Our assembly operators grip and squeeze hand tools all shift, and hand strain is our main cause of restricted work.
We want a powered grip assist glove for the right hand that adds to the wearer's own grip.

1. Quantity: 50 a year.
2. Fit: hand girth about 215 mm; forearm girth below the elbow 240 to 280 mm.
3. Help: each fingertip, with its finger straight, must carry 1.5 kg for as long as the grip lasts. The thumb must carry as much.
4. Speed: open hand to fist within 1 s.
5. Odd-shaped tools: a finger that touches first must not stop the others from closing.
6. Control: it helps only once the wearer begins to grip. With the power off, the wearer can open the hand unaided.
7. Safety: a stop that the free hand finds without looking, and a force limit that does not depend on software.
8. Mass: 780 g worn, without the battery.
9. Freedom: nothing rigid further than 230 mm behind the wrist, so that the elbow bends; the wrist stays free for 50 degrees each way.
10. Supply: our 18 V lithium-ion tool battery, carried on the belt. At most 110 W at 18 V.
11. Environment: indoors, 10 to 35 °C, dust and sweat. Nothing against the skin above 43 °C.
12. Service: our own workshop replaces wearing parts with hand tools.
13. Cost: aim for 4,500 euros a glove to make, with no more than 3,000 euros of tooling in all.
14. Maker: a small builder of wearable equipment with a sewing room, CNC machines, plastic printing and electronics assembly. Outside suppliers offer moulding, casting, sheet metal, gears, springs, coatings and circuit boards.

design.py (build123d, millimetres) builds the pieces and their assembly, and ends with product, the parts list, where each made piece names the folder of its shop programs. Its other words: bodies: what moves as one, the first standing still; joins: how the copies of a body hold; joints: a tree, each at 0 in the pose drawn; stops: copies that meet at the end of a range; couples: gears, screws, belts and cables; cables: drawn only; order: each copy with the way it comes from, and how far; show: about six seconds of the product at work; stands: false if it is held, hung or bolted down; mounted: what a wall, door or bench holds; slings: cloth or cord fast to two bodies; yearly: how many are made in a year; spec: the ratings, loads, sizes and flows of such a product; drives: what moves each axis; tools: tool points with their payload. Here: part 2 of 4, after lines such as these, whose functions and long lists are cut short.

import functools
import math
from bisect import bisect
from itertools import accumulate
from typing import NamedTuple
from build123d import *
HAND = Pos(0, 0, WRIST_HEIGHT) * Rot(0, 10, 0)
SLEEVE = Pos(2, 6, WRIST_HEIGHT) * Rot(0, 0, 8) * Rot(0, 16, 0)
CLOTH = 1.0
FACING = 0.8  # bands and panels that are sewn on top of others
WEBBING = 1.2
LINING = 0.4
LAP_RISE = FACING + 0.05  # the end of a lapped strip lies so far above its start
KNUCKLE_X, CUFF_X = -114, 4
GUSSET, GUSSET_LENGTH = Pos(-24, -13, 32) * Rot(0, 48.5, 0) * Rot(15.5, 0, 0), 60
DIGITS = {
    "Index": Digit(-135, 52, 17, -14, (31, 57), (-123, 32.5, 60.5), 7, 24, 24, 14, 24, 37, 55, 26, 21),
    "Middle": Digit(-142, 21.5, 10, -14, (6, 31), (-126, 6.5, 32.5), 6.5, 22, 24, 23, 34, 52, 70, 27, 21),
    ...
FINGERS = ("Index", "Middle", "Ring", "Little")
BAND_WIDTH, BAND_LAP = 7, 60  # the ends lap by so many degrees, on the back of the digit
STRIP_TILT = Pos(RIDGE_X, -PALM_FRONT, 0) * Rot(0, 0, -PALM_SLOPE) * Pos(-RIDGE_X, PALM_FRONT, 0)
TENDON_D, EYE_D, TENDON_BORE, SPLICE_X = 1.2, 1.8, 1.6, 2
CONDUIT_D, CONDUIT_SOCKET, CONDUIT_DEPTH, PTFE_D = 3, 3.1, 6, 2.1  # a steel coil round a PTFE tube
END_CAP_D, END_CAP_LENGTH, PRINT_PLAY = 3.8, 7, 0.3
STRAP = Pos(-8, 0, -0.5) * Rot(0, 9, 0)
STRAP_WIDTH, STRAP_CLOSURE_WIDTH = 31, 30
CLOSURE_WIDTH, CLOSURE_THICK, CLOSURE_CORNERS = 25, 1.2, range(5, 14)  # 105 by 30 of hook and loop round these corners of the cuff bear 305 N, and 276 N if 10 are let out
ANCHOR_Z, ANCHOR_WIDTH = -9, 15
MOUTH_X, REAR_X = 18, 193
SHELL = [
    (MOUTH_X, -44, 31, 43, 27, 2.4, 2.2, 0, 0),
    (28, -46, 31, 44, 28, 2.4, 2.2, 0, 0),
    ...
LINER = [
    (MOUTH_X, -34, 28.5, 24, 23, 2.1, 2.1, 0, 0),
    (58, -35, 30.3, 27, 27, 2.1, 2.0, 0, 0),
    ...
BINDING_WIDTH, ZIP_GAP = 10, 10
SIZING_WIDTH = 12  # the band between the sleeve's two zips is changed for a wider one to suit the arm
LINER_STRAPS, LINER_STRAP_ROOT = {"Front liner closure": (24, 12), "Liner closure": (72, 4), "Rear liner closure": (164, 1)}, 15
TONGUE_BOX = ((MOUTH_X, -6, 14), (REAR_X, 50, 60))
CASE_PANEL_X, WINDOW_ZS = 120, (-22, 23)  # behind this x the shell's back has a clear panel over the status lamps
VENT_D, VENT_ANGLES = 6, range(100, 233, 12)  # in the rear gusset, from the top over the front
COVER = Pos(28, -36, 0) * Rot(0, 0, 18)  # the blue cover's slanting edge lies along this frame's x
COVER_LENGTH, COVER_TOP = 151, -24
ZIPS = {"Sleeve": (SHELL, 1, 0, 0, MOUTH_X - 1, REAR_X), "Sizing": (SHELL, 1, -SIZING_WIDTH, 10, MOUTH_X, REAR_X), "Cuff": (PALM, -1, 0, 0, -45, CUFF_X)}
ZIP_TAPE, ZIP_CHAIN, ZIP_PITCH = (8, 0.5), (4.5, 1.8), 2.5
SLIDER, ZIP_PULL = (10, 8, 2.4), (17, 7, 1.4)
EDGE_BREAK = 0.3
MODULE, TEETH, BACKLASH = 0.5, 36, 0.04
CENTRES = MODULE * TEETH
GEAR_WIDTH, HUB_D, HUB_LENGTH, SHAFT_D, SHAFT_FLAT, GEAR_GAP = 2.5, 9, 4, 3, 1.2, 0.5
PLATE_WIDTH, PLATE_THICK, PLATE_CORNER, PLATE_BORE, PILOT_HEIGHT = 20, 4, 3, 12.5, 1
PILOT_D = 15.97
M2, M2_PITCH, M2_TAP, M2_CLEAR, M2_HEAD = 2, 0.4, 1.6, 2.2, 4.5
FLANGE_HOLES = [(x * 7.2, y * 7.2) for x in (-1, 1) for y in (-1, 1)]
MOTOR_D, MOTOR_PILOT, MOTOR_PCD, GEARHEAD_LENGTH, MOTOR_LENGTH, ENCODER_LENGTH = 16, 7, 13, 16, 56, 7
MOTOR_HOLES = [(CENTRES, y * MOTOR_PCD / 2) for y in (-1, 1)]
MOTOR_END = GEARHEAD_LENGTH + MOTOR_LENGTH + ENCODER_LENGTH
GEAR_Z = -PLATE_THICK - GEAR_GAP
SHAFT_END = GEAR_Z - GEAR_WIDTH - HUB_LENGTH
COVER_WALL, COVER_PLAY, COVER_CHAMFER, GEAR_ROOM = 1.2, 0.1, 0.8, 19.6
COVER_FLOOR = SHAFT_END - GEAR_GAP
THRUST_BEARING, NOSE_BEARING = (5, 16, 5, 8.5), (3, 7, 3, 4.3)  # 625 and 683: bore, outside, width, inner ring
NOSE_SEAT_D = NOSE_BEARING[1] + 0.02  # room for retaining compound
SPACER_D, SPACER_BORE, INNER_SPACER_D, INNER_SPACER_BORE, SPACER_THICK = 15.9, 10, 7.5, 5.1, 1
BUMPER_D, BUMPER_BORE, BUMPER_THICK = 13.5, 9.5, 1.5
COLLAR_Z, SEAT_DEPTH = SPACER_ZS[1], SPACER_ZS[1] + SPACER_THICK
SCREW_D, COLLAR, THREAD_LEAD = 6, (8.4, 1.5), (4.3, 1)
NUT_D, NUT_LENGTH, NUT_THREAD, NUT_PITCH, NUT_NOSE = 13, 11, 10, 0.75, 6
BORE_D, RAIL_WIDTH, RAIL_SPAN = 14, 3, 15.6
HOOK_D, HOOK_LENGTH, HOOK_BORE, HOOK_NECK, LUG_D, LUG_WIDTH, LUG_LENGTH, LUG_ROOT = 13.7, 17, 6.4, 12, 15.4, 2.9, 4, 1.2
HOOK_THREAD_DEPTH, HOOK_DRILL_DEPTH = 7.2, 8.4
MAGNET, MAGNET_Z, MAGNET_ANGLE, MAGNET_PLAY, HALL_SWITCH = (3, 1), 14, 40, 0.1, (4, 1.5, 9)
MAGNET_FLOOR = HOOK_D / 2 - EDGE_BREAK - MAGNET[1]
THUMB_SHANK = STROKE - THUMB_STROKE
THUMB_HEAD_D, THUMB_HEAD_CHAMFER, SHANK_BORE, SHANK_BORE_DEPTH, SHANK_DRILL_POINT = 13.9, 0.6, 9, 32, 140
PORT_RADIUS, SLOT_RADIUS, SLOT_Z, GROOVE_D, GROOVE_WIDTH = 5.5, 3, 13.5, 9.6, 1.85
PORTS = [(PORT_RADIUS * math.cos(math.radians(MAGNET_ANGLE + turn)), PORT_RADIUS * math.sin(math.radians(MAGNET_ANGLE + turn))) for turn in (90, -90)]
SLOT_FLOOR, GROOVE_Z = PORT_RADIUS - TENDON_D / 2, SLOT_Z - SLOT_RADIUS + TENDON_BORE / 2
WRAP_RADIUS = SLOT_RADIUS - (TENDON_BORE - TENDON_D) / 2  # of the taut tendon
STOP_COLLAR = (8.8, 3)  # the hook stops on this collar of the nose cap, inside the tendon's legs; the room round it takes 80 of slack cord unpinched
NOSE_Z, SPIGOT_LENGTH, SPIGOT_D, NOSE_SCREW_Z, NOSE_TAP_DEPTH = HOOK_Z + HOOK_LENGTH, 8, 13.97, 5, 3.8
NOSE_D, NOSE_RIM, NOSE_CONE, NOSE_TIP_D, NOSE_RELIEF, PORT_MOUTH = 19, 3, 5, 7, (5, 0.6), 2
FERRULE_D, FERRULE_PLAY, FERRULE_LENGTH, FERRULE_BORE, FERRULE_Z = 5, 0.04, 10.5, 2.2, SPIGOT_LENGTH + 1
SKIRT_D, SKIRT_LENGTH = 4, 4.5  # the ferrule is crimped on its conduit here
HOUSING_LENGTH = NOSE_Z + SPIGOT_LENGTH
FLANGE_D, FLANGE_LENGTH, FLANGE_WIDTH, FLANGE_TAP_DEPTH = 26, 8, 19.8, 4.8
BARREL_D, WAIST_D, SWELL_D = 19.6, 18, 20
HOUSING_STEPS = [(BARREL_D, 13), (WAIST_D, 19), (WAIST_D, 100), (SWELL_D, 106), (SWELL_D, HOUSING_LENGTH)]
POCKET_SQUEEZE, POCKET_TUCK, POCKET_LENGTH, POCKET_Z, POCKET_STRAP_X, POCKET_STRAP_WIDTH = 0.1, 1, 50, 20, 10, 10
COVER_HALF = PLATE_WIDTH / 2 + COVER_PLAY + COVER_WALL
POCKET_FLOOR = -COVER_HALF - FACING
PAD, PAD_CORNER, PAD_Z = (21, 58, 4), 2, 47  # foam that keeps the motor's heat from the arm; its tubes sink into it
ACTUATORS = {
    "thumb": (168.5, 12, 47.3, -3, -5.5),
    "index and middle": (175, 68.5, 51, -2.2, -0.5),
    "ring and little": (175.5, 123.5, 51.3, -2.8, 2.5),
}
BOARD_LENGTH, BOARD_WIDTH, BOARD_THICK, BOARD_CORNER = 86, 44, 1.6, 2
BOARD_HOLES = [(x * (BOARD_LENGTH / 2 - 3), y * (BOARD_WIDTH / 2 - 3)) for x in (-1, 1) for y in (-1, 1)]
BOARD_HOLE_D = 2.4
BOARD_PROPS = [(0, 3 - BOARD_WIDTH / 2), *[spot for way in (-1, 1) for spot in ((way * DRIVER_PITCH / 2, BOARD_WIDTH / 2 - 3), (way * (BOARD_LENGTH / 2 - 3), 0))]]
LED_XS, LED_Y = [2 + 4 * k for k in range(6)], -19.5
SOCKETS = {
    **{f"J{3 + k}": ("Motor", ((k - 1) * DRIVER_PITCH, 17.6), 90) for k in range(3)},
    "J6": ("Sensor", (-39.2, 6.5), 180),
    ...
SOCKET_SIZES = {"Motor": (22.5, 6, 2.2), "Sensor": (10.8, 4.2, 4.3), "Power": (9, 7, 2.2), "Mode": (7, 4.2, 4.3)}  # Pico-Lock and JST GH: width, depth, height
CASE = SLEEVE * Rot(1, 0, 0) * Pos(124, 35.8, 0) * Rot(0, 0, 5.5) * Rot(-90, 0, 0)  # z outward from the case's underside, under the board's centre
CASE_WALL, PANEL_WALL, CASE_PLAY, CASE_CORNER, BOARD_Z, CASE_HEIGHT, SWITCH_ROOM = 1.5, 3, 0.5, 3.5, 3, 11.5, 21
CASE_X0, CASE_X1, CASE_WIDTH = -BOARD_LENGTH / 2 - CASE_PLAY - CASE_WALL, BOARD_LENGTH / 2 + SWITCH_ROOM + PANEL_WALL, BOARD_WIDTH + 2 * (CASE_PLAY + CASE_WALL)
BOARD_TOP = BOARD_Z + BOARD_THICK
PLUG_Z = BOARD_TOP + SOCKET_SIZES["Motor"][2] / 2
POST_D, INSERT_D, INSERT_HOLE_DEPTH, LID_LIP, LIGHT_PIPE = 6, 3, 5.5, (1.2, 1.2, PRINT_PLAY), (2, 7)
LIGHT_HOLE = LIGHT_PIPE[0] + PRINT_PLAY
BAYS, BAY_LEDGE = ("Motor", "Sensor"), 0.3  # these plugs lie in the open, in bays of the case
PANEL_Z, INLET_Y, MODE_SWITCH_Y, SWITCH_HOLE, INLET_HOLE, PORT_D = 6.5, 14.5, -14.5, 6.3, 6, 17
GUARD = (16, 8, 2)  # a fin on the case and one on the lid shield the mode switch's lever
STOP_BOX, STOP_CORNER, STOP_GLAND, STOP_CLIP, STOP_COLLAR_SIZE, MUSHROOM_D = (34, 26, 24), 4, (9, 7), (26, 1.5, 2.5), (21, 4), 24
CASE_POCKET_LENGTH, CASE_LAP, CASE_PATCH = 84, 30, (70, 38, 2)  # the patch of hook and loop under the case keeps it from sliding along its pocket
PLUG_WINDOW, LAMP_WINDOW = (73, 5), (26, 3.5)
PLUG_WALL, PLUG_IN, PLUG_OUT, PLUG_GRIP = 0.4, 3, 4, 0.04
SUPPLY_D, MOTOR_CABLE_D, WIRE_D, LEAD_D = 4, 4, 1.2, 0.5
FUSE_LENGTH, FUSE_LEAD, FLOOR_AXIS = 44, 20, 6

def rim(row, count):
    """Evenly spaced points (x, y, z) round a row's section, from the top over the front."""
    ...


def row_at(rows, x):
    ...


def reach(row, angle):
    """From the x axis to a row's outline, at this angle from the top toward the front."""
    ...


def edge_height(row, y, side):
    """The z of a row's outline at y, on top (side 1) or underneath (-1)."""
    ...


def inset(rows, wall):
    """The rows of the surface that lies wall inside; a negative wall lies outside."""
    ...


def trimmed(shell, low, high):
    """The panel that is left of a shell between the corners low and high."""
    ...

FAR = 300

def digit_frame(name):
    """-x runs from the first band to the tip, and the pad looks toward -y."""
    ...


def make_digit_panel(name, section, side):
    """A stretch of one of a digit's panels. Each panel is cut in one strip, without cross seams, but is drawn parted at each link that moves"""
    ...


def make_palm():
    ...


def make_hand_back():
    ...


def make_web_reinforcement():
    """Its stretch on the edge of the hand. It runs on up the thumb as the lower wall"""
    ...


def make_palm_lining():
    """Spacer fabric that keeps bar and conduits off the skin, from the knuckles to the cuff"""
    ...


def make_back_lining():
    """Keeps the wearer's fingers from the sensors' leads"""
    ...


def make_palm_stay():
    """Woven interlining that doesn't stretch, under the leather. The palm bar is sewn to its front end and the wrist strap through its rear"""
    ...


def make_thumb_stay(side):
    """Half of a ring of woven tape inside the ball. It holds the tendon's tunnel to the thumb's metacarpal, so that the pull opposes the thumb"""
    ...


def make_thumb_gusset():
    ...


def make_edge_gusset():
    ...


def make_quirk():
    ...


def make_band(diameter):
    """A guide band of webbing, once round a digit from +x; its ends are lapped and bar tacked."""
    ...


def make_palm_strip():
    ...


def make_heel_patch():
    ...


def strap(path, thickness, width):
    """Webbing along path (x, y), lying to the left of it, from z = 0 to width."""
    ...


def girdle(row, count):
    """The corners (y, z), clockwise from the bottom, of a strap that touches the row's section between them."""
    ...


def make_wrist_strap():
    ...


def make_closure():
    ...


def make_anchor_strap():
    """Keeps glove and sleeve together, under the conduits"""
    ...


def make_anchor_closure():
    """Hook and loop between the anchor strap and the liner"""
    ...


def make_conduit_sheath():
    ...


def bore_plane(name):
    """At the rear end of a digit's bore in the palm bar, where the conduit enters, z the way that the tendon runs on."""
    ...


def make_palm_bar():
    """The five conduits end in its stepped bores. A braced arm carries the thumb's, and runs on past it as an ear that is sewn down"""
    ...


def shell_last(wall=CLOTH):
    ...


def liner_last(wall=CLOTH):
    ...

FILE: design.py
@functools.cache
def hollow(last):
    return last(0) - last()


def make_shell_front():
    return trimmed(hollow(shell_last), (MOUTH_X, -FAR, -FAR), (REAR_X, -SIZING_WIDTH, FAR))


def make_sizing_band():
    return trimmed(hollow(shell_last), (MOUTH_X, -SIZING_WIDTH, 0), (REAR_X, 0, FAR))


def make_under_panel():
    return trimmed(hollow(shell_last), (MOUTH_X, -SIZING_WIDTH, -FAR), (REAR_X, 0, 0))


def make_shell_back():
    return trimmed(hollow(shell_last), (MOUTH_X, 0, -FAR), (CASE_PANEL_X, FAR, FAR))


def make_lower_case_panel():
    return trimmed(hollow(shell_last), (CASE_PANEL_X, 0, -FAR), (REAR_X, FAR, WINDOW_ZS[0]))


def make_lamp_window():
    return trimmed(hollow(shell_last), (CASE_PANEL_X, 0, WINDOW_ZS[0]), (REAR_X, FAR, WINDOW_ZS[1]))


def make_upper_case_panel():
    return trimmed(hollow(shell_last), (CASE_PANEL_X, 0, WINDOW_ZS[1]), (REAR_X, FAR, FAR))


def make_liner_front():
    return trimmed(hollow(liner_last), (MOUTH_X, -FAR, -FAR), (REAR_X, 0, FAR))


def make_liner_back():
    return trimmed(hollow(liner_last), (MOUTH_X, 0, -FAR), (REAR_X, FAR, FAR))


def make_liner_tongue():
    """Sewn to the front half, it slides under the back half and covers the gap when the liner is let out"""
    return trimmed(liner_last() - liner_last(CLOTH + LINING), *TONGUE_BOX)


def make_liner_closure(name):
    """Hook and loop across the liner's top seam, which draws it snug on the arm"""
    x, z = LINER_STRAPS[name]
    return trimmed(liner_last(-CLOSURE_THICK) - liner_last(0), (x, -FAR, z), (x + CLOSURE_WIDTH, LINER_STRAP_ROOT, FAR))


def make_cover():
    return trimmed(COVER.inverse() * (shell_last(-FACING) - shell_last(0)), (0, -FAR, -FAR), (COVER_LENGTH, 0, COVER_TOP))


def binding_path():
    """Round the mouth, from one zip to the other."""
    row = row_at(SHELL, MOUTH_X + BINDING_WIDTH / 2)
    corners = girdle(row, 16)
    start, end = ((y, round(edge_height(row, y, 1), 1)) for y in (ZIP_GAP / 2, -SIZING_WIDTH - ZIP_GAP / 2))
    return [start, *corners[9:], *corners[:7], end]


def make_binding():
    return strap(binding_path(), WEBBING, BINDING_WIDTH)


def rear_ports():
    """Centre (y, z) and diameter of the holes for the mode switch and the supply cable, whose plug and fuse holder pass through."""
    spots = [(SLEEVE.inverse() * CASE * Pos(CASE_X1 + 2, y, PANEL_Z)).position for y in (INLET_Y, MODE_SWITCH_Y)]
    return [((round(p.Y, 1), round(p.Z, 1)), PORT_D) for p in spots]


def rear_vents():
    """Centre (y, z) and diameter of the holes that let the actuators' warm air out, half way between liner and shell."""
    radii = {angle: (reach(SHELL[-1], angle) + reach(LINER[-1], angle)) / 2 for angle in VENT_ANGLES}
    return [((-r * math.sin(math.radians(angle)), r * math.cos(math.radians(angle))), VENT_D) for angle, r in radii.items()]


def make_rear_gusset():
    """Closes the rear of the sleeve between liner and shell"""
    outer, inner = ([p[1:] for p in rim(row, 48)] for row in (SHELL[-1], inset(LINER, CLOTH)[-1]))
    with BuildPart() as gusset:
        with BuildSketch():
            with BuildLine():
                Spline(*outer[2:-1])
                Spline(*inner[3:-2])
                Line(outer[2], inner[3])
                Line(outer[-2], inner[-3])
            make_face()
            for centre, diameter in rear_ports() + rear_vents():
                with Locations(centre):
                    Circle(diameter / 2, mode=Mode.SUBTRACT)
        extrude(amount=CLOTH, dir=(0, 0, 1))
    return gusset.part


def zip_line(name, x, height=0.0):
    rows, side, y, *_ = ZIPS[name]
    return (x, side * edge_height(row_at(rows, x), y, side) + height)


def zip_frame(name):
    _, side, y, *_ = ZIPS[name]
    return (HAND if name == "Cuff" else SLEEVE) * Pos(0, y, 0) * Rot(90 - 90 * side, 0, 0)


def make_zip(name):
    """Open-end zip, size 5, shut, as it lies on its seam."""
    *_, slope, x0, x1 = ZIPS[name]
    xs = [x0 + (x1 - x0) * k / 16 for k in range(17)]
    with BuildPart() as zipper:
        for (width, height), low in ((ZIP_TAPE, 0), (ZIP_CHAIN, 0.2)):
            with BuildSketch(Plane.XZ):
                with BuildLine():
                    under, over = (Spline(*[zip_line(name, x, h) for x in xs]) for h in (low, height))
                    Line(under @ 0, over @ 0)
                    Line(under @ 1, over @ 1)
                make_face()
                if low:
                    with Locations(*[zip_line(name, x0 + ZIP_PITCH * k, height) for k in range(1, int((x1 - x0) / ZIP_PITCH))]):
                        Rectangle(ZIP_PITCH / 3, height * 0.7, mode=Mode.SUBTRACT)
            extrude(amount=width / 2, both=True, dir=(0, 1, math.tan(math.radians(slope))))
    return zipper.part


def slider_frame(name, x):
    (x0, z0), (x1, z1) = (zip_line(name, x + way * SLIDER[0] / 2, ZIP_CHAIN[1]) for way in (-1, 1))
    rise = math.degrees(math.atan2(z1 - z0, x1 - x0))
    return zip_frame(name) * Pos(x, 0, max((z0 + z1) / 2, zip_line(name, x, ZIP_CHAIN[1])[1])) * Rot(0, -rise, 0) * Rot(ZIPS[name][3], 0, 0)


def make_zip_slider():
    length, width, height = SLIDER
    with BuildPart() as slider:
        with BuildSketch(Plane.XY.offset(-1)):
            Trapezoid(width, length, 84, rotation=-90)
            fillet(vertices(), 1.2)
        extrude(amount=height)
        with Locations((0, 0, -1)):
            Box(length, ZIP_CHAIN[0] + 0.2, 1.05, align=(Align.CENTER, Align.CENTER, Align.MIN), mode=Mode.SUBTRACT)
        with BuildSketch(Plane.XZ):
            with Locations((0, height - 0.2)):
                RectangleRounded(length - 2, 4, 1.5)
                RectangleRounded(length - 5, 1.6, 0.7, mode=Mode.SUBTRACT)
        extrude(amount=1, both=True)
    return slider.part


def make_zip_pull():
    """Hangs on its cross bar, which lies along y."""
    length, width, thick = ZIP_PULL
    with BuildPart() as pull:
        with BuildSketch():
            with Locations((length / 2 - 0.6, 0)):
                RectangleRounded(length, width, 2.5)
            with Locations((3.4, 0), (length - 5.5, 0)):
                RectangleRounded(5.6, 3.4, 0.8, mode=Mode.SUBTRACT)
        extrude(amount=thick / 2, both=True)
    return pull.part


# ---- Actuator
def actuator_frame(name):
    x, angle, radius, slope, skew = ACTUATORS[name]
    return SLEEVE * Rot(angle, 0, 0) * Pos(x, -radius, 0) * Rot(0, skew, slope) * Plane((0, 0, 0), x_dir=(0, 0, -1),
        z_dir=(-1, 0, 0)).location * Pos(-CENTRES / 2, 0, 0)


def turned(*profile):
    """Adds the solid of revolution of a profile of (diameter, z) to the part being built."""
    with BuildSketch(Plane.XZ) as section:
        Polygon(*[(d / 2, z) for d, z in profile], align=None)
    revolve(section.sketch, Axis.Z)


def radial(z, radius, angle):
    """On a round face at height z, looking out at this angle from +x."""
    return Pos(0, 0, z) * Rot(0, 0, angle) * Pos(radius, 0, 0) * Rot(0, 90, 0)


def make_housing():
    seat_d, e = THRUST_BEARING[1], EDGE_BREAK
    with BuildPart() as housing:
        turned((seat_d + 2 * e, 0), (FLANGE_D, 0), (FLANGE_D, FLANGE_LENGTH), (BARREL_D, FLANGE_LENGTH), *HOUSING_STEPS[:-1], (SWELL_D, HOUSING_LENGTH - e),
               (SWELL_D - 2 * e, HOUSING_LENGTH),
               (BORE_D + 2 * e, HOUSING_LENGTH), (BORE_D, HOUSING_LENGTH - e), (BORE_D, SEAT_DEPTH), (seat_d, SEAT_DEPTH), (seat_d, e))
        with BuildSketch():
            Circle(FLANGE_D)
            RectangleRounded(FLANGE_WIDTH, FLANGE_WIDTH, PLATE_CORNER, mode=Mode.SUBTRACT)
        extrude(amount=FLANGE_LENGTH, mode=Mode.SUBTRACT)
        with BuildSketch():
            Rectangle(RAIL_SPAN, RAIL_WIDTH)
        extrude(amount=HOUSING_LENGTH, mode=Mode.SUBTRACT)
        with Locations(*[Pos(x, y, 0) * Rot(180, 0, 0) for x, y in FLANGE_HOLES]):
            CounterBoreHole(M2_TAP / 2, M2 / 2, FLANGE_TAP_DEPTH, FLANGE_TAP_DEPTH + 1)
        with Locations(*[radial(NOSE_Z + NOSE_SCREW_Z, SWELL_D / 2, angle) for angle in (90, 270)]):
            CounterSinkHole(M2_CLEAR / 2, M2_HEAD / 2, SWELL_D / 2 - BORE_D / 2 + 1, 90)
    return housing.part


def make_nose_cap():
    seat_d, seat_depth, e = NOSE_SEAT_D, NOSE_BEARING[2], EDGE_BREAK
    relief_d, relief_end = NOSE_RELIEF[0], seat_depth + NOSE_RELIEF[1]
    rim_z, (collar_d, collar) = SPIGOT_LENGTH + NOSE_RIM, STOP_COLLAR
    with BuildPart() as cap:
        turned((0, relief_end), (relief_d, relief_end), (relief_d, seat_depth), (seat_d, seat_depth), (seat_d, e), (seat_d + 2 * e, 0), (collar_d, 0),
               (collar_d, collar), (SPIGOT_D - 2 * e, collar), (SPIGOT_D, collar + e),
               (SPIGOT_D, SPIGOT_LENGTH), (NOSE_D, SPIGOT_LENGTH), (NOSE_D, rim_z), (NOSE_TIP_D, rim_z + NOSE_CONE), (0, rim_z + NOSE_CONE))
        with Locations(*[(x, y, rim_z + NOSE_CONE) for x, y in PORTS]):
            CounterBoreHole(TENDON_BORE / 2, FERRULE_D / 2, rim_z + NOSE_CONE - FERRULE_Z)
        with Locations(*[Pos(x, y, collar) * Rot(180, 0, 0) for x, y in PORTS]):
            CounterSinkHole(TENDON_BORE / 2, PORT_MOUTH / 2, 1, 118)
        with Locations(*[radial(NOSE_SCREW_Z, SPIGOT_D / 2, angle) for angle in (90, 270)]):
            CounterBoreHole(M2_TAP / 2, M2 / 2, NOSE_TAP_DEPTH, NOSE_TAP_DEPTH + 0.8)
    return cap.part


def make_ferrule():
    """A port of the nose cap: the conduit's coil stops in its socket and is crimped in its skirt, and the PTFE tube runs on to the cap."""
    d, floor, shoulder, e = FERRULE_D - FERRULE_PLAY, FERRULE_LENGTH - CONDUIT_DEPTH, FERRULE_LENGTH - SKIRT_LENGTH, EDGE_BREAK
    with BuildPart() as ferrule:
        turned((FERRULE_BORE, e), (FERRULE_BORE + 2 * e, 0), (d - 2 * e, 0), (d, e), (d, shoulder), (SKIRT_D, shoulder + (d - SKIRT_D) / 2),
               (SKIRT_D, FERRULE_LENGTH), (CONDUIT_SOCKET + 2 * e, FERRULE_LENGTH), (CONDUIT_SOCKET, FERRULE_LENGTH - e), (CONDUIT_SOCKET, floor),
               (FERRULE_BORE, floor))
    return ferrule.part


def make_end_cap():
    """Is crimped on a conduit's coil, and spreads its thrust over the seat in the palm bar"""
    with BuildPart() as cap:
        turned((CONDUIT_SOCKET, 0), (END_CAP_D, 0), (END_CAP_D, END_CAP_LENGTH), (FERRULE_BORE, END_CAP_LENGTH), (FERRULE_BORE, CONDUIT_DEPTH),
               (CONDUIT_SOCKET, CONDUIT_DEPTH))
    return cap.part


def lug_outline():
    with BuildSketch() as outline:
        Circle(HOOK_NECK / 2)
        Rectangle(LUG_D + 2, LUG_WIDTH)
        fillet(outline.vertices().filter_by(lambda v: abs(v.X) < HOOK_NECK / 2 and abs(abs(v.Y) - LUG_WIDTH / 2) < 0.01), LUG_ROOT)
    return outline.sketch


def mill_hook(body_d, sides, shank=0):
    """Cuts the lugs, the tendon's slots and the magnet's seat in the hook being built."""
    with BuildSketch() as waste:
        Circle(LUG_D)
        add(lug_outline(), mode=Mode.SUBTRACT)
    extrude(waste.sketch, LUG_LENGTH, mode=Mode.SUBTRACT)
    for side in sides:
        with BuildSketch(Plane.XZ.rotated((0, 0, MAGNET_ANGLE)).offset(-side * SLOT_FLOOR)) as slot:
            with Locations((WRAP_RADIUS, shank + SLOT_Z + HOOK_LENGTH / 2)):
                SlotCenterToCenter(HOOK_LENGTH, 2 * SLOT_RADIUS + TENDON_BORE, rotation=90)
                SlotCenterToCenter(HOOK_LENGTH, 2 * SLOT_RADIUS - TENDON_BORE, rotation=90, mode=Mode.SUBTRACT)
                Rectangle(body_d, 2 * HOOK_LENGTH, align=(Align.MIN, Align.CENTER), mode=Mode.SUBTRACT)
        extrude(slot.sketch, -side * body_d, mode=Mode.SUBTRACT)
    with Locations(radial(shank + MAGNET_Z, body_d / 2, MAGNET_ANGLE)):
        Hole((MAGNET[0] + MAGNET_PLAY) / 2, body_d / 2 - MAGNET_FLOOR)

def make_tendon_hook():
    """Screws on the ball nut. Its lugs run in the housing's rails, and the tendon slides in by one curved slot, round the groove, and out by the other."""
    core_d, e, groove_start = NUT_THREAD - NUT_PITCH, EDGE_BREAK, GROOVE_Z - GROOVE_WIDTH
    with BuildPart() as hook:
        turned((NUT_THREAD, e), (NUT_THREAD + 2 * e, 0), (LUG_D, 0), (LUG_D, LUG_LENGTH), (HOOK_D, LUG_LENGTH), (HOOK_D, groove_start),
               (GROOVE_D, groove_start), (GROOVE_D, GROOVE_Z), (HOOK_D, GROOVE_Z), (HOOK_D, HOOK_LENGTH - e), (HOOK_D - 2 * e, HOOK_LENGTH), (HOOK_BORE, HOOK_LENGTH),
               (HOOK_BORE, HOOK_DRILL_DEPTH), (core_d, HOOK_DRILL_DEPTH), (core_d, HOOK_THREAD_DEPTH), (NUT_THREAD, HOOK_THREAD_DEPTH))
        mill_hook(HOOK_D, (1, -1))
    return hook.part


def make_thumb_hook():
    """The tendon's eye lies in the groove, and its one leg leaves by a slot; the head bears on the bore on the side away from that slot."""
    core_d, e, c = NUT_THREAD - NUT_PITCH, EDGE_BREAK, THUMB_HEAD_CHAMFER
    groove_start, head, length = (THUMB_SHANK + z for z in (GROOVE_Z - GROOVE_WIDTH, GROOVE_Z, HOOK_LENGTH))
    point = (SHANK_BORE - HOOK_BORE) / 2 / math.tan(math.radians(SHANK_DRILL_POINT / 2))
    with BuildPart() as hook:
        turned((NUT_THREAD, e), (NUT_THREAD + 2 * e, 0), (LUG_D, 0), (LUG_D, LUG_LENGTH), (HOOK_NECK, LUG_LENGTH), (HOOK_NECK, groove_start),
               (GROOVE_D, groove_start), (GROOVE_D, head), (THUMB_HEAD_D - 2 * e, head), (THUMB_HEAD_D, head + e), (THUMB_HEAD_D, length - c),
               (THUMB_HEAD_D - 2 * c, length), (HOOK_BORE, length), (HOOK_BORE, SHANK_BORE_DEPTH + point), (SHANK_BORE, SHANK_BORE_DEPTH),
               (SHANK_BORE, HOOK_DRILL_DEPTH), (core_d, HOOK_DRILL_DEPTH), (core_d, HOOK_THREAD_DEPTH), (NUT_THREAD, HOOK_THREAD_DEPTH))
        mill_hook(THUMB_HEAD_D, (1,), THUMB_SHANK)
    return hook.part


def plate_outline(grow=0.0):
    with BuildSketch() as outline:
        with Locations((CENTRES / 2, 0)):
            RectangleRounded(CENTRES + PLATE_WIDTH + 2 * grow, PLATE_WIDTH + 2 * grow, PLATE_CORNER + grow)
    return outline.sketch


def cover_screws(grow=0.0):
    return [radial(-PLATE_THICK / 2, PLATE_WIDTH / 2 + grow, 180), radial(-PLATE_THICK / 2, CENTRES + PLATE_WIDTH / 2 + grow, 0)]


def make_gear_plate():
    """Carries the motor beside the screw; its pilot centres in the bearing seat and holds the outer rings."""
    with BuildPart() as plate:
        extrude(plate_outline(), -PLATE_THICK)
        with BuildSketch():
            Circle(PILOT_D / 2)
        extrude(amount=PILOT_HEIGHT)
        chamfer(plate.edges().group_by(Axis.Z)[-1], EDGE_BREAK)
        Hole(PLATE_BORE / 2)
        with Locations((CENTRES, 0)):
            CounterSinkHole(MOTOR_PILOT / 2, MOTOR_PILOT / 2 + EDGE_BREAK, PLATE_THICK, 90)
        with Locations(*[Pos(x, y, -PLATE_THICK) * Rot(180, 0, 0) for x, y in FLANGE_HOLES + MOTOR_HOLES]):
            CounterSinkHole(M2_CLEAR / 2, M2_HEAD / 2, PLATE_THICK, 90)
        with Locations(*cover_screws()):
            Hole(M2 / 2, (PLATE_WIDTH - MOTOR_PILOT) / 2 + 1)
    return plate.part


def make_gear_cover():
    grow = COVER_PLAY + COVER_WALL
    with BuildPart() as cover:
        extrude(plate_outline(grow), COVER_FLOOR - COVER_WALL)
        chamfer(cover.edges().group_by(Axis.Z)[0], COVER_CHAMFER)
        extrude(plate_outline(COVER_PLAY), -PLATE_THICK, mode=Mode.SUBTRACT)
        chamfer(cover.faces().sort_by(Axis.Z)[-1].inner_wires()[0].edges(), EDGE_BREAK)
        with BuildSketch():
            with Locations((CENTRES / 2, 0)):
                SlotCenterToCenter(CENTRES, GEAR_ROOM)
        extrude(amount=COVER_FLOOR, mode=Mode.SUBTRACT)
        with Locations(*cover_screws(grow)):
            Hole(M2_CLEAR / 2, 2 * COVER_WALL)
    return cover.part


def make_spur_gear():
    """A stock gear: teeth from z = 0 to -GEAR_WIDTH, the hub behind them, and a set screw toward +y."""
    pitch, pressure = MODULE * TEETH / 2, math.radians(20)
    base, tip, root = pitch * math.cos(pressure), pitch + MODULE, pitch - 1.25 * MODULE

    def flank(radius, tooth, side):
        roll = math.acos(min(base / radius, 1))
        angle = 2 * math.pi * tooth / TEETH + side * ((math.pi * MODULE / 2 - BACKLASH) / (2 * pitch) + math.tan(pressure) - pressure - math.tan(roll) + roll)
        return (radius * math.cos(angle), radius * math.sin(angle))

    with BuildPart() as gear:
        with BuildSketch():
            with BuildLine():
                for k in range(TEETH):
                    ThreePointArc(*[flank(r, k, -1) for r in (root, pitch, tip)])
                    RadiusArc(flank(tip, k, -1), flank(tip, k, 1), -tip)
                    ThreePointArc(*[flank(r, k, 1) for r in (tip, pitch, root)])
                    RadiusArc(flank(root, k, 1), flank(root, k + 1, -1), -root)
            make_face()
        extrude(amount=GEAR_WIDTH, dir=(0, 0, -1))
        with BuildSketch(Plane.XY.offset(-GEAR_WIDTH)):
            Circle(HUB_D / 2)
        extrude(amount=-HUB_LENGTH)
        chamfer(gear.edges().group_by(Axis.Z)[0], EDGE_BREAK)
        CounterSinkHole(SHAFT_D / 2, SHAFT_D / 2 + EDGE_BREAK, GEAR_WIDTH + HUB_LENGTH, 90)
        with Locations(radial(-GEAR_WIDTH - HUB_LENGTH / 2, HUB_D / 2, 90)):
            Hole(M2 / 2, HUB_D / 2)
    return gear.part


def make_ring(outside, bore, length):
    with BuildPart() as ring:
        with BuildSketch():
            Circle(outside / 2)
            Circle(bore / 2, mode=Mode.SUBTRACT)
        extrude(amount=length)
    return ring.part


def make_bearing_spacer():
    return make_ring(SPACER_D, SPACER_BORE, SPACER_THICK)


def make_inner_spacer():
    """Ground with the bearing spacer, so that the lock nut clamps both inner rings solid."""
    return make_ring(INNER_SPACER_D, INNER_SPACER_BORE, SPACER_THICK)


def make_bumper():
    return make_ring(BUMPER_D, BUMPER_BORE, BUMPER_THICK)


def make_bearing_ring(size, inner):
    bore, outside, width, middle = size
    return make_ring(middle, bore, width) if inner else make_ring(outside, middle + 0.1, width)


def shaft_flat():
    with Locations((0, SHAFT_FLAT, SHAFT_END)):
        Box(SHAFT_D, SHAFT_D, HUB_LENGTH + GEAR_WIDTH / 2, align=(Align.CENTER, Align.MIN, Align.MIN), mode=Mode.SUBTRACT)


def make_ball_screw():
    """Rolled ball screw 6 x 2, bought with its ends machined for 625 and 683 bearings."""
    journal, pilot, end, e = THRUST_BEARING[0], NOSE_BEARING[0], NOSE_Z + NOSE_BEARING[2], EDGE_BREAK
    with BuildPart() as screw:
        turned((0, SHAFT_END), (SHAFT_D - 2 * e, SHAFT_END), (SHAFT_D, SHAFT_END + e), (SHAFT_D, GEAR_Z), (THREAD_LEAD[0], GEAR_Z),
               (THREAD_LEAD[0], GEAR_Z + THREAD_LEAD[1]), (journal - 2 * e, GEAR_Z + THREAD_LEAD[1]), (journal, GEAR_Z + THREAD_LEAD[1] + e),
               (journal, COLLAR_Z), (COLLAR[0], COLLAR_Z),
               (COLLAR[0], COLLAR_Z + COLLAR[1]), (SCREW_D, COLLAR_Z + COLLAR[1]), (SCREW_D, NOSE_Z - e), (pilot, NOSE_Z - e), (pilot, end - e),
               (pilot - 2 * e, end), (0, end))
        shaft_flat()
    return screw.part


def make_ball_nut():
    bore, e = SCREW_D + 0.06, EDGE_BREAK
    with BuildPart() as nut:
        turned((bore, 0), (NUT_D - 2 * e, 0), (NUT_D, e), (NUT_D, NUT_LENGTH), (NUT_THREAD, NUT_LENGTH), (NUT_THREAD, NUT_LENGTH + NUT_NOSE),
               (bore, NUT_LENGTH + NUT_NOSE))
    return nut.part


def make_gearhead():
    with BuildPart() as case:
        turned((SHAFT_D + 0.06, -1.5), (MOTOR_PILOT - 0.02, -1.5), (MOTOR_PILOT - 0.02, 0), (MOTOR_D, 0), (MOTOR_D, GEARHEAD_LENGTH),
               (MOTOR_D - 3, GEARHEAD_LENGTH), (MOTOR_D - 3, 6), (SHAFT_D + 0.06, 6))
        with Locations(*[Pos(x - CENTRES, y, 0) * Rot(180, 0, 0) for x, y in MOTOR_HOLES]):
            Hole(M2 / 2, 4)
    return case.part


def make_gearhead_output():
    """The planet carrier with its shaft; the planets are not drawn."""
    e = EDGE_BREAK
    with BuildPart() as output:
        turned((0, SHAFT_END), (SHAFT_D - 2 * e, SHAFT_END), (SHAFT_D, SHAFT_END + e), (SHAFT_D, 6.05), (MOTOR_D - 3.2, 6.05),
               (MOTOR_D - 3.2, GEARHEAD_LENGTH - 0.05), (4.2, GEARHEAD_LENGTH - 0.05), (4.2, 9), (0, 9))
        shaft_flat()
    return output.part


def make_motor_stator():
    z0, z1 = GEARHEAD_LENGTH, GEARHEAD_LENGTH + MOTOR_LENGTH
    with BuildPart() as stator:
        turned((2.06, z0), (MOTOR_D, z0), (MOTOR_D, z1), (2.06, z1), (2.06, z1 - 3), (7.4, z1 - 3), (7.4, z0 + 3), (2.06, z0 + 3))
    return stator.part


def make_motor_rotor():
    z0, z1 = GEARHEAD_LENGTH, GEARHEAD_LENGTH + MOTOR_LENGTH
    with BuildPart() as rotor:
        turned((0, z0 - 6), (4, z0 - 6), (4, z0 - 1), (2, z0 - 1), (2, z0 + 3.05), (7, z0 + 3.05), (7, z1 - 3.05), (2, z1 - 3.05), (2, z1 + 3), (0, z1 + 3))
    return rotor.part


def make_encoder():
    z0 = MOTOR_END - ENCODER_LENGTH
    with BuildPart() as encoder:
        turned((4, z0), (MOTOR_D, z0), (MOTOR_D, MOTOR_END - 0.5), (MOTOR_D - 1, MOTOR_END), (0, MOTOR_END), (0, z0 + 4), (4, z0 + 4))
    return encoder.part


def make_hall_switch():
    width, thick, length = HALL_SWITCH
    with BuildPart() as switch:
        with BuildSketch():
            with Locations((WAIST_D / 2, 0)):
                Rectangle(2 * thick, width)
            Circle(WAIST_D / 2, mode=Mode.SUBTRACT)
        extrude(amount=length / 2, both=True)
    return switch.part


def actuator_pocket_path():
    """One flap is tucked round the housing and comes over the motor to the floor; the other is drawn up over it."""
    housing, motor = WAIST_D / 2 - POCKET_SQUEEZE, MOTOR_D / 2 - POCKET_SQUEEZE
    lap, side = housing + LAP_RISE, CENTRES + motor
    return [(POCKET_TUCK, -housing), (-housing, -housing, housing), (-housing, housing, housing), (side, housing, motor), (side, POCKET_FLOOR, motor),
            (-lap, POCKET_FLOOR, lap), (-lap, lap, lap), (CENTRES, lap)]


def make_actuator_pocket():
    """Round housing, motor and pad. Its floor is box stitched to the liner, and is drawn flat"""
    return strap(actuator_pocket_path(), FACING, POCKET_LENGTH)


def pocket_strap_path():
    """(z, y) from the top of the motor over the encoder's end, along the pocket's floor, round the gear cover and back to the motor."""
    top, rear, middle = MOTOR_D / 2, COVER_FLOOR - COVER_WALL, POCKET_Z + POCKET_LENGTH / 2
    return [(middle + 1, top), (MOTOR_END, top, 1), (MOTOR_END, -COVER_HALF, 3), (rear, -COVER_HALF, 1), (rear, COVER_HALF, 1), (1, COVER_HALF, 5),
            (POCKET_Z - 2, top, 5), (middle - 1, top)]


def make_pocket_strap():
    """Closes both ends of a pocket. It is sewn to the floor, and the pocket shuts on its two ends."""
    return strap(pocket_strap_path(), FACING, POCKET_STRAP_WIDTH)


def make_pad():
    with BuildPart() as pad:
        with BuildSketch():
            RectangleRounded(*PAD[:2], PAD_CORNER)
        extrude(amount=PAD[2])
    return pad.part


# ---- Control case
def make_board():
    with BuildPart() as board:
        with BuildSketch():
            RectangleRounded(BOARD_LENGTH, BOARD_WIDTH, BOARD_CORNER)
            with Locations(*BOARD_HOLES):
                Circle(BOARD_HOLE_D / 2, mode=Mode.SUBTRACT)
        extrude(amount=BOARD_THICK)
    return board.part


def case_outline(inside=False, shrink=0.0):
    x0, x1, wall = (CASE_X0 + CASE_WALL, CASE_X1 - PANEL_WALL, CASE_WALL) if inside else (CASE_X0, CASE_X1, 0)
    with BuildSketch() as outline:
        with Locations(((x0 + x1) / 2, 0)):
            RectangleRounded(x1 - x0 - 2 * shrink, CASE_WIDTH - 2 * (wall + shrink), max(CASE_CORNER - wall - shrink, 0.5))
    return outline.sketch


def socket_place(ref):
    """In the case: on the board under the socket's mouth, +x out of it."""
    kind, (x, y), way = SOCKETS[ref]
    return Pos(x, y, BOARD_TOP) * Rot(0, 0, way) * Pos(SOCKET_SIZES[kind][1] / 2 + 0.3, 0, 0)


def socket_refs(kind):
    return [ref for ref, socket in SOCKETS.items() if socket[0] == kind]


def plug_bay(kind, grow=0.0):
    """The recess in which a fingertip reaches the plugs of one kind and their latches."""
    first, *_, last = (socket_place(ref) for ref in socket_refs(kind))
    span = last.position - first.position
    with BuildSketch() as bay:
        with Locations(Pos(span.X / 2, span.Y / 2, -BOARD_TOP) * first * Pos(-BAY_LEDGE - grow, 0)):
            Rectangle(2 * PLUG_OUT, span.length + SOCKET_SIZES[kind][0] + 2 * (PRINT_PLAY + grow), align=(Align.MIN, Align.CENTER))
    return bay.sketch


def guard_outline():
    length, width, _ = GUARD
    with BuildSketch() as outline:
        with Locations((CASE_X1 - PANEL_WALL, MODE_SWITCH_Y)):
            Rectangle(PANEL_WALL + length, width, align=(Align.MIN, Align.CENTER))
        fillet(outline.vertices().group_by(Axis.X)[-1], width / 2 - 1)
    return outline.sketch


def make_case():
    with BuildPart() as case:
        extrude(case_outline(), CASE_HEIGHT)
        fillet(case.edges().group_by(Axis.Z)[0], CASE_WALL)
        extrude(Pos(0, 0, CASE_WALL) * case_outline(True), CASE_HEIGHT, mode=Mode.SUBTRACT)
        with BuildSketch(Plane.XY.offset(CASE_WALL)):
            with Locations(*BOARD_HOLES):
                Circle(POST_D / 2)
            with Locations(*BOARD_PROPS):
                Circle(1.5)
        extrude(amount=BOARD_Z - CASE_WALL)
        with Locations(*[Pos(x, y, 0) * Rot(180, 0, 0) for x, y in BOARD_HOLES]):
            CounterSinkHole(BOARD_HOLE_D / 2, M2_HEAD / 2, BOARD_Z, 90)
        for kind in BAYS:
            extrude(Pos(0, 0, BOARD_TOP) * plug_bay(kind), CASE_HEIGHT, mode=Mode.SUBTRACT)
        with Locations(panel_place(INLET_Y)):
            Hole(INLET_HOLE / 2, PANEL_WALL)
        with BuildSketch(Plane.YZ.offset(CASE_X1)):
            with Locations((MODE_SWITCH_Y, PANEL_Z + CASE_HEIGHT / 2)):
                SlotCenterToCenter(CASE_HEIGHT, SWITCH_HOLE, rotation=90)
        extrude(amount=-PANEL_WALL, mode=Mode.SUBTRACT)
        extrude(guard_outline(), GUARD[2])
    return case.part


def panel_place(y):
    return Plane((CASE_X1, y, PANEL_Z), x_dir=(0, 1, 0), z_dir=(1, 0, 0)).location


def make_lid():
    lip_wall, lip_height, lip_play = LID_LIP
    with BuildPart() as lid:
        extrude(Pos(0, 0, CASE_HEIGHT) * case_outline(), CASE_WALL)
        fillet(lid.edges().group_by(Axis.Z)[-1], CASE_WALL - 0.1)
        with BuildSketch(Plane.XY.offset(CASE_HEIGHT)):
            add(case_outline(True, lip_play))
            add(case_outline(True, lip_play + lip_wall), mode=Mode.SUBTRACT)
            with Locations((CASE_X1 - PANEL_WALL, 0)):
                Rectangle(4 * lip_wall, CASE_WIDTH, mode=Mode.SUBTRACT)
        extrude(amount=-lip_height)
        with BuildSketch(Plane.XY.offset(CASE_HEIGHT)):
            with Locations(*BOARD_HOLES):
                Circle(POST_D / 2)
        extrude(amount=BOARD_TOP - CASE_HEIGHT)
        with BuildSketch(Plane.YZ.offset(CASE_X1 - lip_play)):  # a tongue that closes the switch's slot
            with Locations((MODE_SWITCH_Y, CASE_HEIGHT)):
                Rectangle(SWITCH_HOLE - 2 * lip_play, CASE_HEIGHT - PANEL_Z - SWITCH_HOLE / 2, align=(Align.CENTER, Align.MAX))
        extrude(amount=2 * lip_play - PANEL_WALL)
        for kind in BAYS:  # a skirt comes down to the sockets and closes each bay
            with BuildSketch(Plane.XY.offset(CASE_HEIGHT)):
                add(plug_bay(kind, lip_wall))
                add(case_outline(True, lip_play), mode=Mode.INTERSECT)
            extrude(amount=BOARD_TOP + SOCKET_SIZES[kind][2] + lip_play - CASE_HEIGHT)
            extrude(plug_bay(kind), CASE_HEIGHT + CASE_WALL, mode=Mode.SUBTRACT)
        with Locations(*[Pos(x, y, BOARD_TOP) * Rot(180, 0, 0) for x, y in BOARD_HOLES]):
            Hole(INSERT_D / 2, INSERT_HOLE_DEPTH)
        with Locations(*[(x, LED_Y, CASE_HEIGHT + CASE_WALL) for x in LED_XS]):
            Hole(LIGHT_HOLE / 2)
        extrude(Pos(0, 0, CASE_HEIGHT) * guard_outline(), GUARD[2])
    return lid.part


def case_pocket_path():
    """(y, z) from the lid down the plugs' side, along the floor, and up past the lamps on to its own start."""
    side, floor, top = CASE_WIDTH / 2 - POCKET_SQUEEZE, -CASE_PATCH[2], CASE_HEIGHT + CASE_WALL - POCKET_SQUEEZE
    return [(-CASE_LAP / 2, top), (side, top, CASE_WALL), (side, floor, CASE_WALL), (-side, floor, CASE_WALL), (-side, top + LAP_RISE, CASE_WALL),
            (CASE_LAP / 2, top + LAP_RISE)]


def make_case_pocket():
    """Round the case, with windows for the motor plugs and the lamps. Its z runs along the case; its floor is box stitched to the liner, and drawn flat"""
    with BuildPart() as pocket:
        add(strap(case_pocket_path(), FACING, CASE_POCKET_LENGTH))
        with BuildSketch(Plane.YZ):
            with Locations((PLUG_Z, CASE_POCKET_LENGTH / 2)):
                RectangleRounded(*PLUG_WINDOW[::-1], 1)
        extrude(amount=CASE_WIDTH, mode=Mode.SUBTRACT)
        with BuildSketch(Plane.XZ):
            with Locations((LED_Y, sum(LED_XS) / len(LED_XS) + CASE_POCKET_LENGTH / 2)):
                RectangleRounded(*LAMP_WINDOW[::-1], 1)
        extrude(amount=-2 * CASE_HEIGHT, mode=Mode.SUBTRACT)
    return pocket.part


def make_case_patch():
    with BuildPart() as patch:
        with BuildSketch():
            RectangleRounded(*CASE_PATCH[:2], PAD_CORNER)
        extrude(amount=-CASE_PATCH[2])
    return patch.part


def make_socket(kind):
    width, depth, height = SOCKET_SIZES[kind]
    with BuildPart() as socket:
        Box(depth, width, height, align=(Align.MAX, Align.CENTER, Align.MIN))
        add(make_plug(kind, PLUG_GRIP), mode=Mode.SUBTRACT)
    return socket.part


def make_plug(kind, under=0.0):
    """Keyed by one cut corner."""
    width, _, height = SOCKET_SIZES[kind]
    with BuildPart() as plug:
        with BuildSketch(Plane.YZ.offset(-PLUG_IN)) as section:
            with Locations((0, height / 2)):
                Rectangle(width - 2 * PLUG_WALL - under, height - 2 * PLUG_WALL)
            chamfer(section.vertices().group_by(Axis.Y)[-1].sort_by(Axis.X)[0], 0.7)
        extrude(amount=PLUG_IN + PLUG_OUT)
    return plug.part


def make_strain_relief():
    with BuildPart() as boot:
        turned((SUPPLY_D, -PANEL_WALL - 1.5), (INLET_HOLE + 0.5, -PANEL_WALL - 1.5), (INLET_HOLE + 1.5, -PANEL_WALL), (INLET_HOLE, -PANEL_WALL),
               (INLET_HOLE, 0), (9, 0), (9, 2), (7, 2), (5.5, 12), (SUPPLY_D, 12))
    return boot.part


def make_stop_switch():
    """Lies on z = 0, with a cable gland at each end and the belt clip on one side."""
    (length, width, height), (gland_d, gland), (clip, thick, gap), (collar_d, collar) = STOP_BOX, STOP_GLAND, STOP_CLIP, STOP_COLLAR_SIZE
    with BuildPart() as switch:
        with BuildSketch():
            RectangleRounded(length, width, STOP_CORNER)
        extrude(amount=height)
        fillet(switch.edges().group_by(Axis.Z)[-1], STOP_CORNER / 2)
        with BuildSketch(Plane.XY.offset(height)):
            Circle(collar_d / 2)
        extrude(amount=collar)
        with BuildSketch(Plane.YZ):
            with Locations((0, FLOOR_AXIS)):
                Circle(gland_d / 2)
        extrude(amount=length / 2 + gland, both=True)
        with BuildSketch(Plane.XZ.offset(width / 2)):
            with Locations((0, height / 2)):
                RectangleRounded(clip, height / 2, STOP_CORNER / 2)
        extrude(amount=gap + thick)
        with Locations((2 * thick, -width / 2, height / 2)):
            Box(clip, gap, height, align=(Align.CENTER, Align.MAX, Align.CENTER), mode=Mode.SUBTRACT)
    return switch.part


def make_stop_button():
    with BuildPart() as button:
        turned((0, 0), (14, 0), (14, 4), (MUSHROOM_D, 5), (MUSHROOM_D, 11), (0, 11))
        fillet(button.edges().group_by(Axis.Z)[-1], 4)
    return button.part


def make_fuse_holder():
    """In the supply cable next to its plug, for a 5 x 20 fuse"""
    with BuildPart() as holder:
        turned((0, 0), (6, 0), (10, 7), (10, 18), (12, 18), (12, 26), (10, 26), (10, FUSE_LENGTH - 7), (6, FUSE_LENGTH), (0, FUSE_LENGTH))
    return holder.part


def make_battery_plug():
    """Two-pole locking plug for the belt battery's holder"""
    with BuildPart() as plug:
        turned((0, 0), (6, 0), (9, 12), (11, 12), (11, 26), (12, 26), (12, 33), (9, 33), (9, 40), (7.5, 40), (7.5, 34), (0, 34))
    return plug.part


# ---- Standard parts
def make_countersunk_screw(length):
    """ISO 10642 M2."""
    with BuildPart() as screw:
        turned((0, 0), (M2_HEAD, 0), (M2, (M2 - M2_HEAD) / 2), (M2, 0.24 - length), (1.5, -length), (0, -length))
        with BuildSketch():
            RegularPolygon(0.65, 6, major_radius=False)
        extrude(amount=-0.88, mode=Mode.SUBTRACT)
    return screw.part


def make_pan_screw(length):
    """ISO 7045 M2."""
    with BuildPart() as screw:
        turned((0, 1.6), (2.4, 1.6), (4, 0.72), (4, 0), (M2, 0), (M2, 0.24 - length), (1.5, -length), (0, -length))
        with BuildSketch(Plane.XY.offset(1.6)):
            Rectangle(2, 0.5)
            Rectangle(0.5, 2)
        extrude(amount=-0.95, mode=Mode.SUBTRACT)
    return screw.part


def make_set_screw(length):
    """ISO 4026 M2."""
    with BuildPart() as screw:
        turned((0, 0), (M2, 0), (M2, 0.24 - length), (1.5, -length), (0, -length))
        with BuildSketch():
            RegularPolygon(0.45, 6, major_radius=False)
        extrude(amount=-1.17, mode=Mode.SUBTRACT)
    return screw.part


def make_lock_nut():
    """ISO 4035 M5 x 0.5."""
    with BuildPart() as nut:
        turned((THRUST_BEARING[0], 0), (8, 0), (9.3, 0.5), (9.3, 2), (8, 2.5), (THRUST_BEARING[0], 2.5))
        with BuildSketch():
            RegularPolygon(4, 6, major_radius=False)
        extrude(amount=2.5, mode=Mode.INTERSECT)
    return nut.part


def make_rod(diameter, length):
    with BuildPart() as rod:
        Cylinder(diameter / 2, length, align=(Align.CENTER, Align.CENTER, Align.MIN))
    return rod.part


def make_insert():
    with BuildPart() as insert:
        turned((M2, 0), (INSERT_D, 0), (INSERT_D, -4), (M2, -4))
    return insert.part


def make_toggle_switch():
    with BuildPart() as switch:
        turned((0, -3), (6, -3), (6, 5), (2.7, 5), (3.3, 13.5), (2, 14.6), (0, 14.8))
        with BuildSketch():
            RegularPolygon(4, 6, major_radius=False)
        extrude(amount=1.6)
        with Locations((0, 0, -8)):
            Box(13, 8, 10)
        with Locations((0, 0, -15.55)), GridLocations(4.6, 0, 3, 1):
            Box(0.8, 0.8, 5.1)
    return switch.part


# ---- Places
UNITS = [actuator_frame(name) for name in ACTUATORS]
MOTORS = [unit * Pos(CENTRES, 0, 0) for unit in UNITS]
SHAFTS = [place for unit, motor in zip(UNITS, MOTORS) for place in (unit, motor * Rot(0, 0, 180 / TEETH))]  # the screw's and the motor's, half a tooth apart
SENSORS = [*DIGITS, "Heel"]
BANDS = [(name, x, d) for name, digit in DIGITS.items() for x, d in ((0, digit.first_d), (digit.second, digit.second_d)) if name in FINGERS or x == 0]
SLIDERS = {"Sleeve": (23, 0), "Sizing": (178, 180), "Cuff": (-34, 258)}  # where each slider stands, and how its pull lies
COIL_CENTRE, COIL_RADIUS, COIL_PITCH, COIL_TURNS = (305, 45), 38, 5, 3  # with these the supply cable is 1.2 m long
FLOOR_STOP = Pos(*COIL_CENTRE) * Pos(-COIL_RADIUS - COIL_TURNS * COIL_PITCH, -50, 0) * Rot(0, 0, -90)
STOP_END = STOP_BOX[0] / 2 + STOP_GLAND[1]
FLOOR_FUSE = FLOOR_STOP * Pos(STOP_END + FUSE_LEAD, FUSE_LEAD, FLOOR_AXIS) * Rot(0, 0, 90) * Rot(0, 90, 0)
FLOOR_PLUG = FLOOR_FUSE * Pos(0, 0, FUSE_LENGTH + FUSE_LEAD)
FLIP = Rot(180, 0, 0)


def band_places(diameter):
    return [digit_frame(name) * Plane.YZ.offset(-x).location * Rot(0, 0, -BAND_LAP / 2) for name, x, d in BANDS if d == diameter]


def saddle_places(diameter):
    return [digit_frame(name) * Pos(-d.saddle, 0, 0) for name, d in DIGITS.items() if d.second_d == diameter]


def pull_place(name):
    x, angle = SLIDERS[name]
    return slider_frame(name, x) * Pos(0, 0, SLIDER[2] - 0.2) * Rot(0, angle, 0)


def socket_places(kind):
    return [CASE * socket_place(ref) for ref in socket_refs(kind)]


if __name__ == "__main__":
    assembly = Compound(children=[
        # Sleeve
        SLEEVE * make_liner_front(),  # Liner front-1
        SLEEVE * make_liner_back(),  # Liner back-1
        SLEEVE * make_liner_tongue(),  # Liner tongue-1
        SLEEVE * make_liner_closure("Front liner closure"),  # Front liner closure-1
        SLEEVE * make_liner_closure("Liner closure"),  # Liner closure-1
        SLEEVE * make_liner_closure("Rear liner closure"),  # Rear liner closure-1
        SLEEVE * make_shell_front(),  # Shell front-1
        SLEEVE * make_sizing_band(),  # Sizing band-1
        SLEEVE * make_under_panel(),  # Under panel-1
        SLEEVE * make_shell_back(),  # Shell back-1
        SLEEVE * make_lower_case_panel(),  # Lower case panel-1
        SLEEVE * make_lamp_window(),  # Lamp window-1
        SLEEVE * make_upper_case_panel(),  # Upper case panel-1
        SLEEVE * COVER * make_cover(),  # Cover-1
        SLEEVE * Plane.YZ.offset(MOUTH_X - 1).location * make_binding(),  # Binding-1
        SLEEVE * Plane.YZ.offset(REAR_X).location * make_rear_gusset(),  # Rear gusset-1
        zip_frame("Sleeve") * make_zip("Sleeve"),  # Sleeve zip-1
        zip_frame("Sizing") * make_zip("Sizing"),  # Sizing zip-1
        zip_frame("Cuff") * make_zip("Cuff"),  # Cuff zip-1
        *[slider_frame(name, x) * make_zip_slider() for name, (x, _) in SLIDERS.items()],  # Zip slider
        *[pull_place(name) * make_zip_pull() for name in SLIDERS],  # Zip pull
        *[unit * Pos(0, 0, POCKET_Z) * make_actuator_pocket() for unit in UNITS],  # Actuator pocket
        *[unit * Plane.ZY.offset(-POCKET_STRAP_X - POCKET_STRAP_WIDTH).location * make_pocket_strap() for unit in UNITS],  # Pocket strap
        *[unit * Pos(POCKET_TUCK + PAD[0] / 2, -COVER_HALF, PAD_Z) * Rot(-90, 0, 0) * make_pad() for unit in UNITS],  # Pad
        CASE * Plane.YZ.offset(-CASE_POCKET_LENGTH / 2).location * make_case_pocket(),  # Case pocket-1
        CASE * make_case_patch(),  # Case patch-1
        # Glove
        HAND * make_palm(),  # Palm-1
        HAND * make_palm_stay(),  # Palm stay-1
        HAND * make_palm_lining(),  # Palm lining-1
        HAND * make_hand_back(),  # Hand back-1
        HAND * make_back_lining(),  # Back lining-1
        HAND * make_web_reinforcement(),  # Web reinforcement-1
        HAND * GUSSET * make_thumb_gusset(),  # Thumb gusset-1
        HAND * make_edge_gusset(),  # Edge gusset-1
        *[HAND * Pos(0, 0, DIGITS[name].foot[0]) * Plane.YZ.offset(KNUCKLE_X).location * make_quirk() for name in FINGERS[:-1]],  # Quirk
        HAND * STRIP_TILT * make_palm_strip(),  # Palm strip-1
        HAND * make_heel_patch(),  # Heel patch-1
        HAND * make_palm_bar(),  # Palm bar-1
        *[HAND * bore_plane(name).location * make_end_cap() for name in DIGITS],  # End cap
        HAND * Pos(0, 0, ANCHOR_Z) * make_anchor_strap(),  # Anchor strap-1
        HAND * Pos(0, 0, ANCHOR_Z) * make_anchor_closure(),  # Anchor closure-1

        HAND * STRAP * Plane.YZ.offset(-STRAP_WIDTH / 2).location * make_wrist_strap(),  # Wrist strap-1
        HAND * STRAP * Plane.YZ.offset(-STRAP_CLOSURE_WIDTH / 2).location * make_closure(),  # Hook and loop-1
        HAND * Plane.YZ.offset(CUFF_X).location * make_conduit_sheath(),  # Conduit sheath-1
        HAND * make_digit_panel("Index", "root", "front"),  # Index root front-1
        HAND * make_digit_panel("Index", "root", "back"),  # Index root back-1
        HAND * make_digit_panel("Index", "root", "upper wall"),  # Index root upper wall-1
        HAND * make_digit_panel("Index", "root", "lower wall"),  # Index root lower wall-1
        digit_frame("Index") * make_digit_panel("Index", "middle", "front"),  # Index middle front-1
        digit_frame("Index") * make_digit_panel("Index", "middle", "back"),  # Index middle back-1
        digit_frame("Index") * make_digit_panel("Index", "middle", "upper wall"),  # Index middle upper wall-1
        digit_frame("Index") * make_digit_panel("Index", "middle", "lower wall"),  # Index middle lower wall-1
        digit_frame("Index") * make_digit_panel("Index", "tip", "front"),  # Index tip front-1
        digit_frame("Index") * make_digit_panel("Index", "tip", "back"),  # Index tip back-1
        digit_frame("Index") * make_digit_panel("Index", "tip", "upper wall"),  # Index tip upper wall-1
        digit_frame("Index") * make_digit_panel("Index", "tip", "lower wall"),  # Index tip lower wall-1
        HAND * make_digit_panel("Middle", "root", "front"),  # Middle root front-1
        HAND * make_digit_panel("Middle", "root", "back"),  # Middle root back-1
        HAND * make_digit_panel("Middle", "root", "upper wall"),  # Middle root upper wall-1
        HAND * make_digit_panel("Middle", "root", "lower wall"),  # Middle root lower wall-1
        digit_frame("Middle") * make_digit_panel("Middle", "middle", "front"),  # Middle middle front-1
        digit_frame("Middle") * make_digit_panel("Middle", "middle", "back"),  # Middle middle back-1
        digit_frame("Middle") * make_digit_panel("Middle", "middle", "upper wall"),  # Middle middle upper wall-1
        digit_frame("Middle") * make_digit_panel("Middle", "middle", "lower wall"),  # Middle middle lower wall-1
        digit_frame("Middle") * make_digit_panel("Middle", "tip", "front"),  # Middle tip front-1
        digit_frame("Middle") * make_digit_panel("Middle", "tip", "back"),  # Middle tip back-1
        digit_frame("Middle") * make_digit_panel("Middle", "tip", "upper wall"),  # Middle tip upper wall-1
        digit_frame("Middle") * make_digit_panel("Middle", "tip", "lower wall"),  # Middle tip lower wall-1
        HAND * make_digit_panel("Ring", "root", "front"),  # Ring root front-1
        HAND * make_digit_panel("Ring", "root", "back"),  # Ring root back-1
        HAND * make_digit_panel("Ring", "root", "upper wall"),  # Ring root upper wall-1
        HAND * make_digit_panel("Ring", "root", "lower wall"),  # Ring root lower wall-1
        digit_frame("Ring") * make_digit_panel("Ring", "middle", "front"),  # Ring middle front-1
        digit_frame("Ring") * make_digit_panel("Ring", "middle", "back"),  # Ring middle back-1
        digit_frame("Ring") * make_digit_panel("Ring", "middle", "upper wall"),  # Ring middle upper wall-1
        digit_frame("Ring") * make_digit_panel("Ring", "middle", "lower wall"),  # Ring middle lower wall-1
        digit_frame("Ring") * make_digit_panel("Ring", "tip", "front"),  # Ring tip front-1
        digit_frame("Ring") * make_digit_panel("Ring", "tip", "back"),  # Ring tip back-1
        digit_frame("Ring") * make_digit_panel("Ring", "tip", "upper wall"),  # Ring tip upper wall-1
        digit_frame("Ring") * make_digit_panel("Ring", "tip", "lower wall"),  # Ring tip lower wall-1
        HAND * make_digit_panel("Little", "root", "front"),  # Little root front-1
        HAND * make_digit_panel("Little", "root", "back"),  # Little root back-1
        HAND * make_digit_panel("Little", "root", "upper wall"),  # Little root upper wall-1
        HAND * make_digit_panel("Little", "root", "lower wall"),  # Little root lower wall-1
        digit_frame("Little") * make_digit_panel("Little", "middle", "front"),  # Little middle front-1
        digit_frame("Little") * make_digit_panel("Little", "middle", "back"),  # Little middle back-1
        digit_frame("Little") * make_digit_panel("Little", "middle", "upper wall"),  # Little middle upper wall-1
        digit_frame("Little") * make_digit_panel("Little", "middle", "lower wall"),  # Little middle lower wall-1
        digit_frame("Little") * make_digit_panel("Little", "tip", "front"),  # Little tip front-1
        digit_frame("Little") * make_digit_panel("Little", "tip", "back"),  # Little tip back-1
        digit_frame("Little") * make_digit_panel("Little", "tip", "upper wall"),  # Little tip upper wall-1
        digit_frame("Little") * make_digit_panel("Little", "tip", "lower wall"),  # Little tip lower wall-1
        HAND * make_digit_panel("Thumb", "ball", "front"),  # Thumb ball front-1
        HAND * make_digit_panel("Thumb", "ball", "back"),  # Thumb ball back-1
        HAND * make_digit_panel("Thumb", "ball", "lower wall"),  # Thumb ball lower wall-1
        HAND * make_digit_panel("Thumb", "root", "front"),  # Thumb root front-1
        HAND * make_digit_panel("Thumb", "root", "back"),  # Thumb root back-1
        HAND * make_digit_panel("Thumb", "root", "lower wall"),  # Thumb root lower wall-1
        HAND * make_thumb_stay("front"),  # Thumb stay front-1
        HAND * make_thumb_stay("back"),  # Thumb stay back-1
        digit_frame("Thumb") * make_digit_panel("Thumb", "middle", "front"),  # Thumb middle front-1
        digit_frame("Thumb") * make_digit_panel("Thumb", "middle", "back"),  # Thumb middle back-1
        digit_frame("Thumb") * make_digit_panel("Thumb", "tip", "front"),  # Thumb tip front-1
        digit_frame("Thumb") * make_digit_panel("Thumb", "tip", "back"),  # Thumb tip back-1
        *[place * make_band(20) for place in band_places(20)],  # Small guide band
        *[place * make_band(22) for place in band_places(22)],  # Medium guide band
        *[place * make_band(24) for place in band_places(24)],  # Large guide band
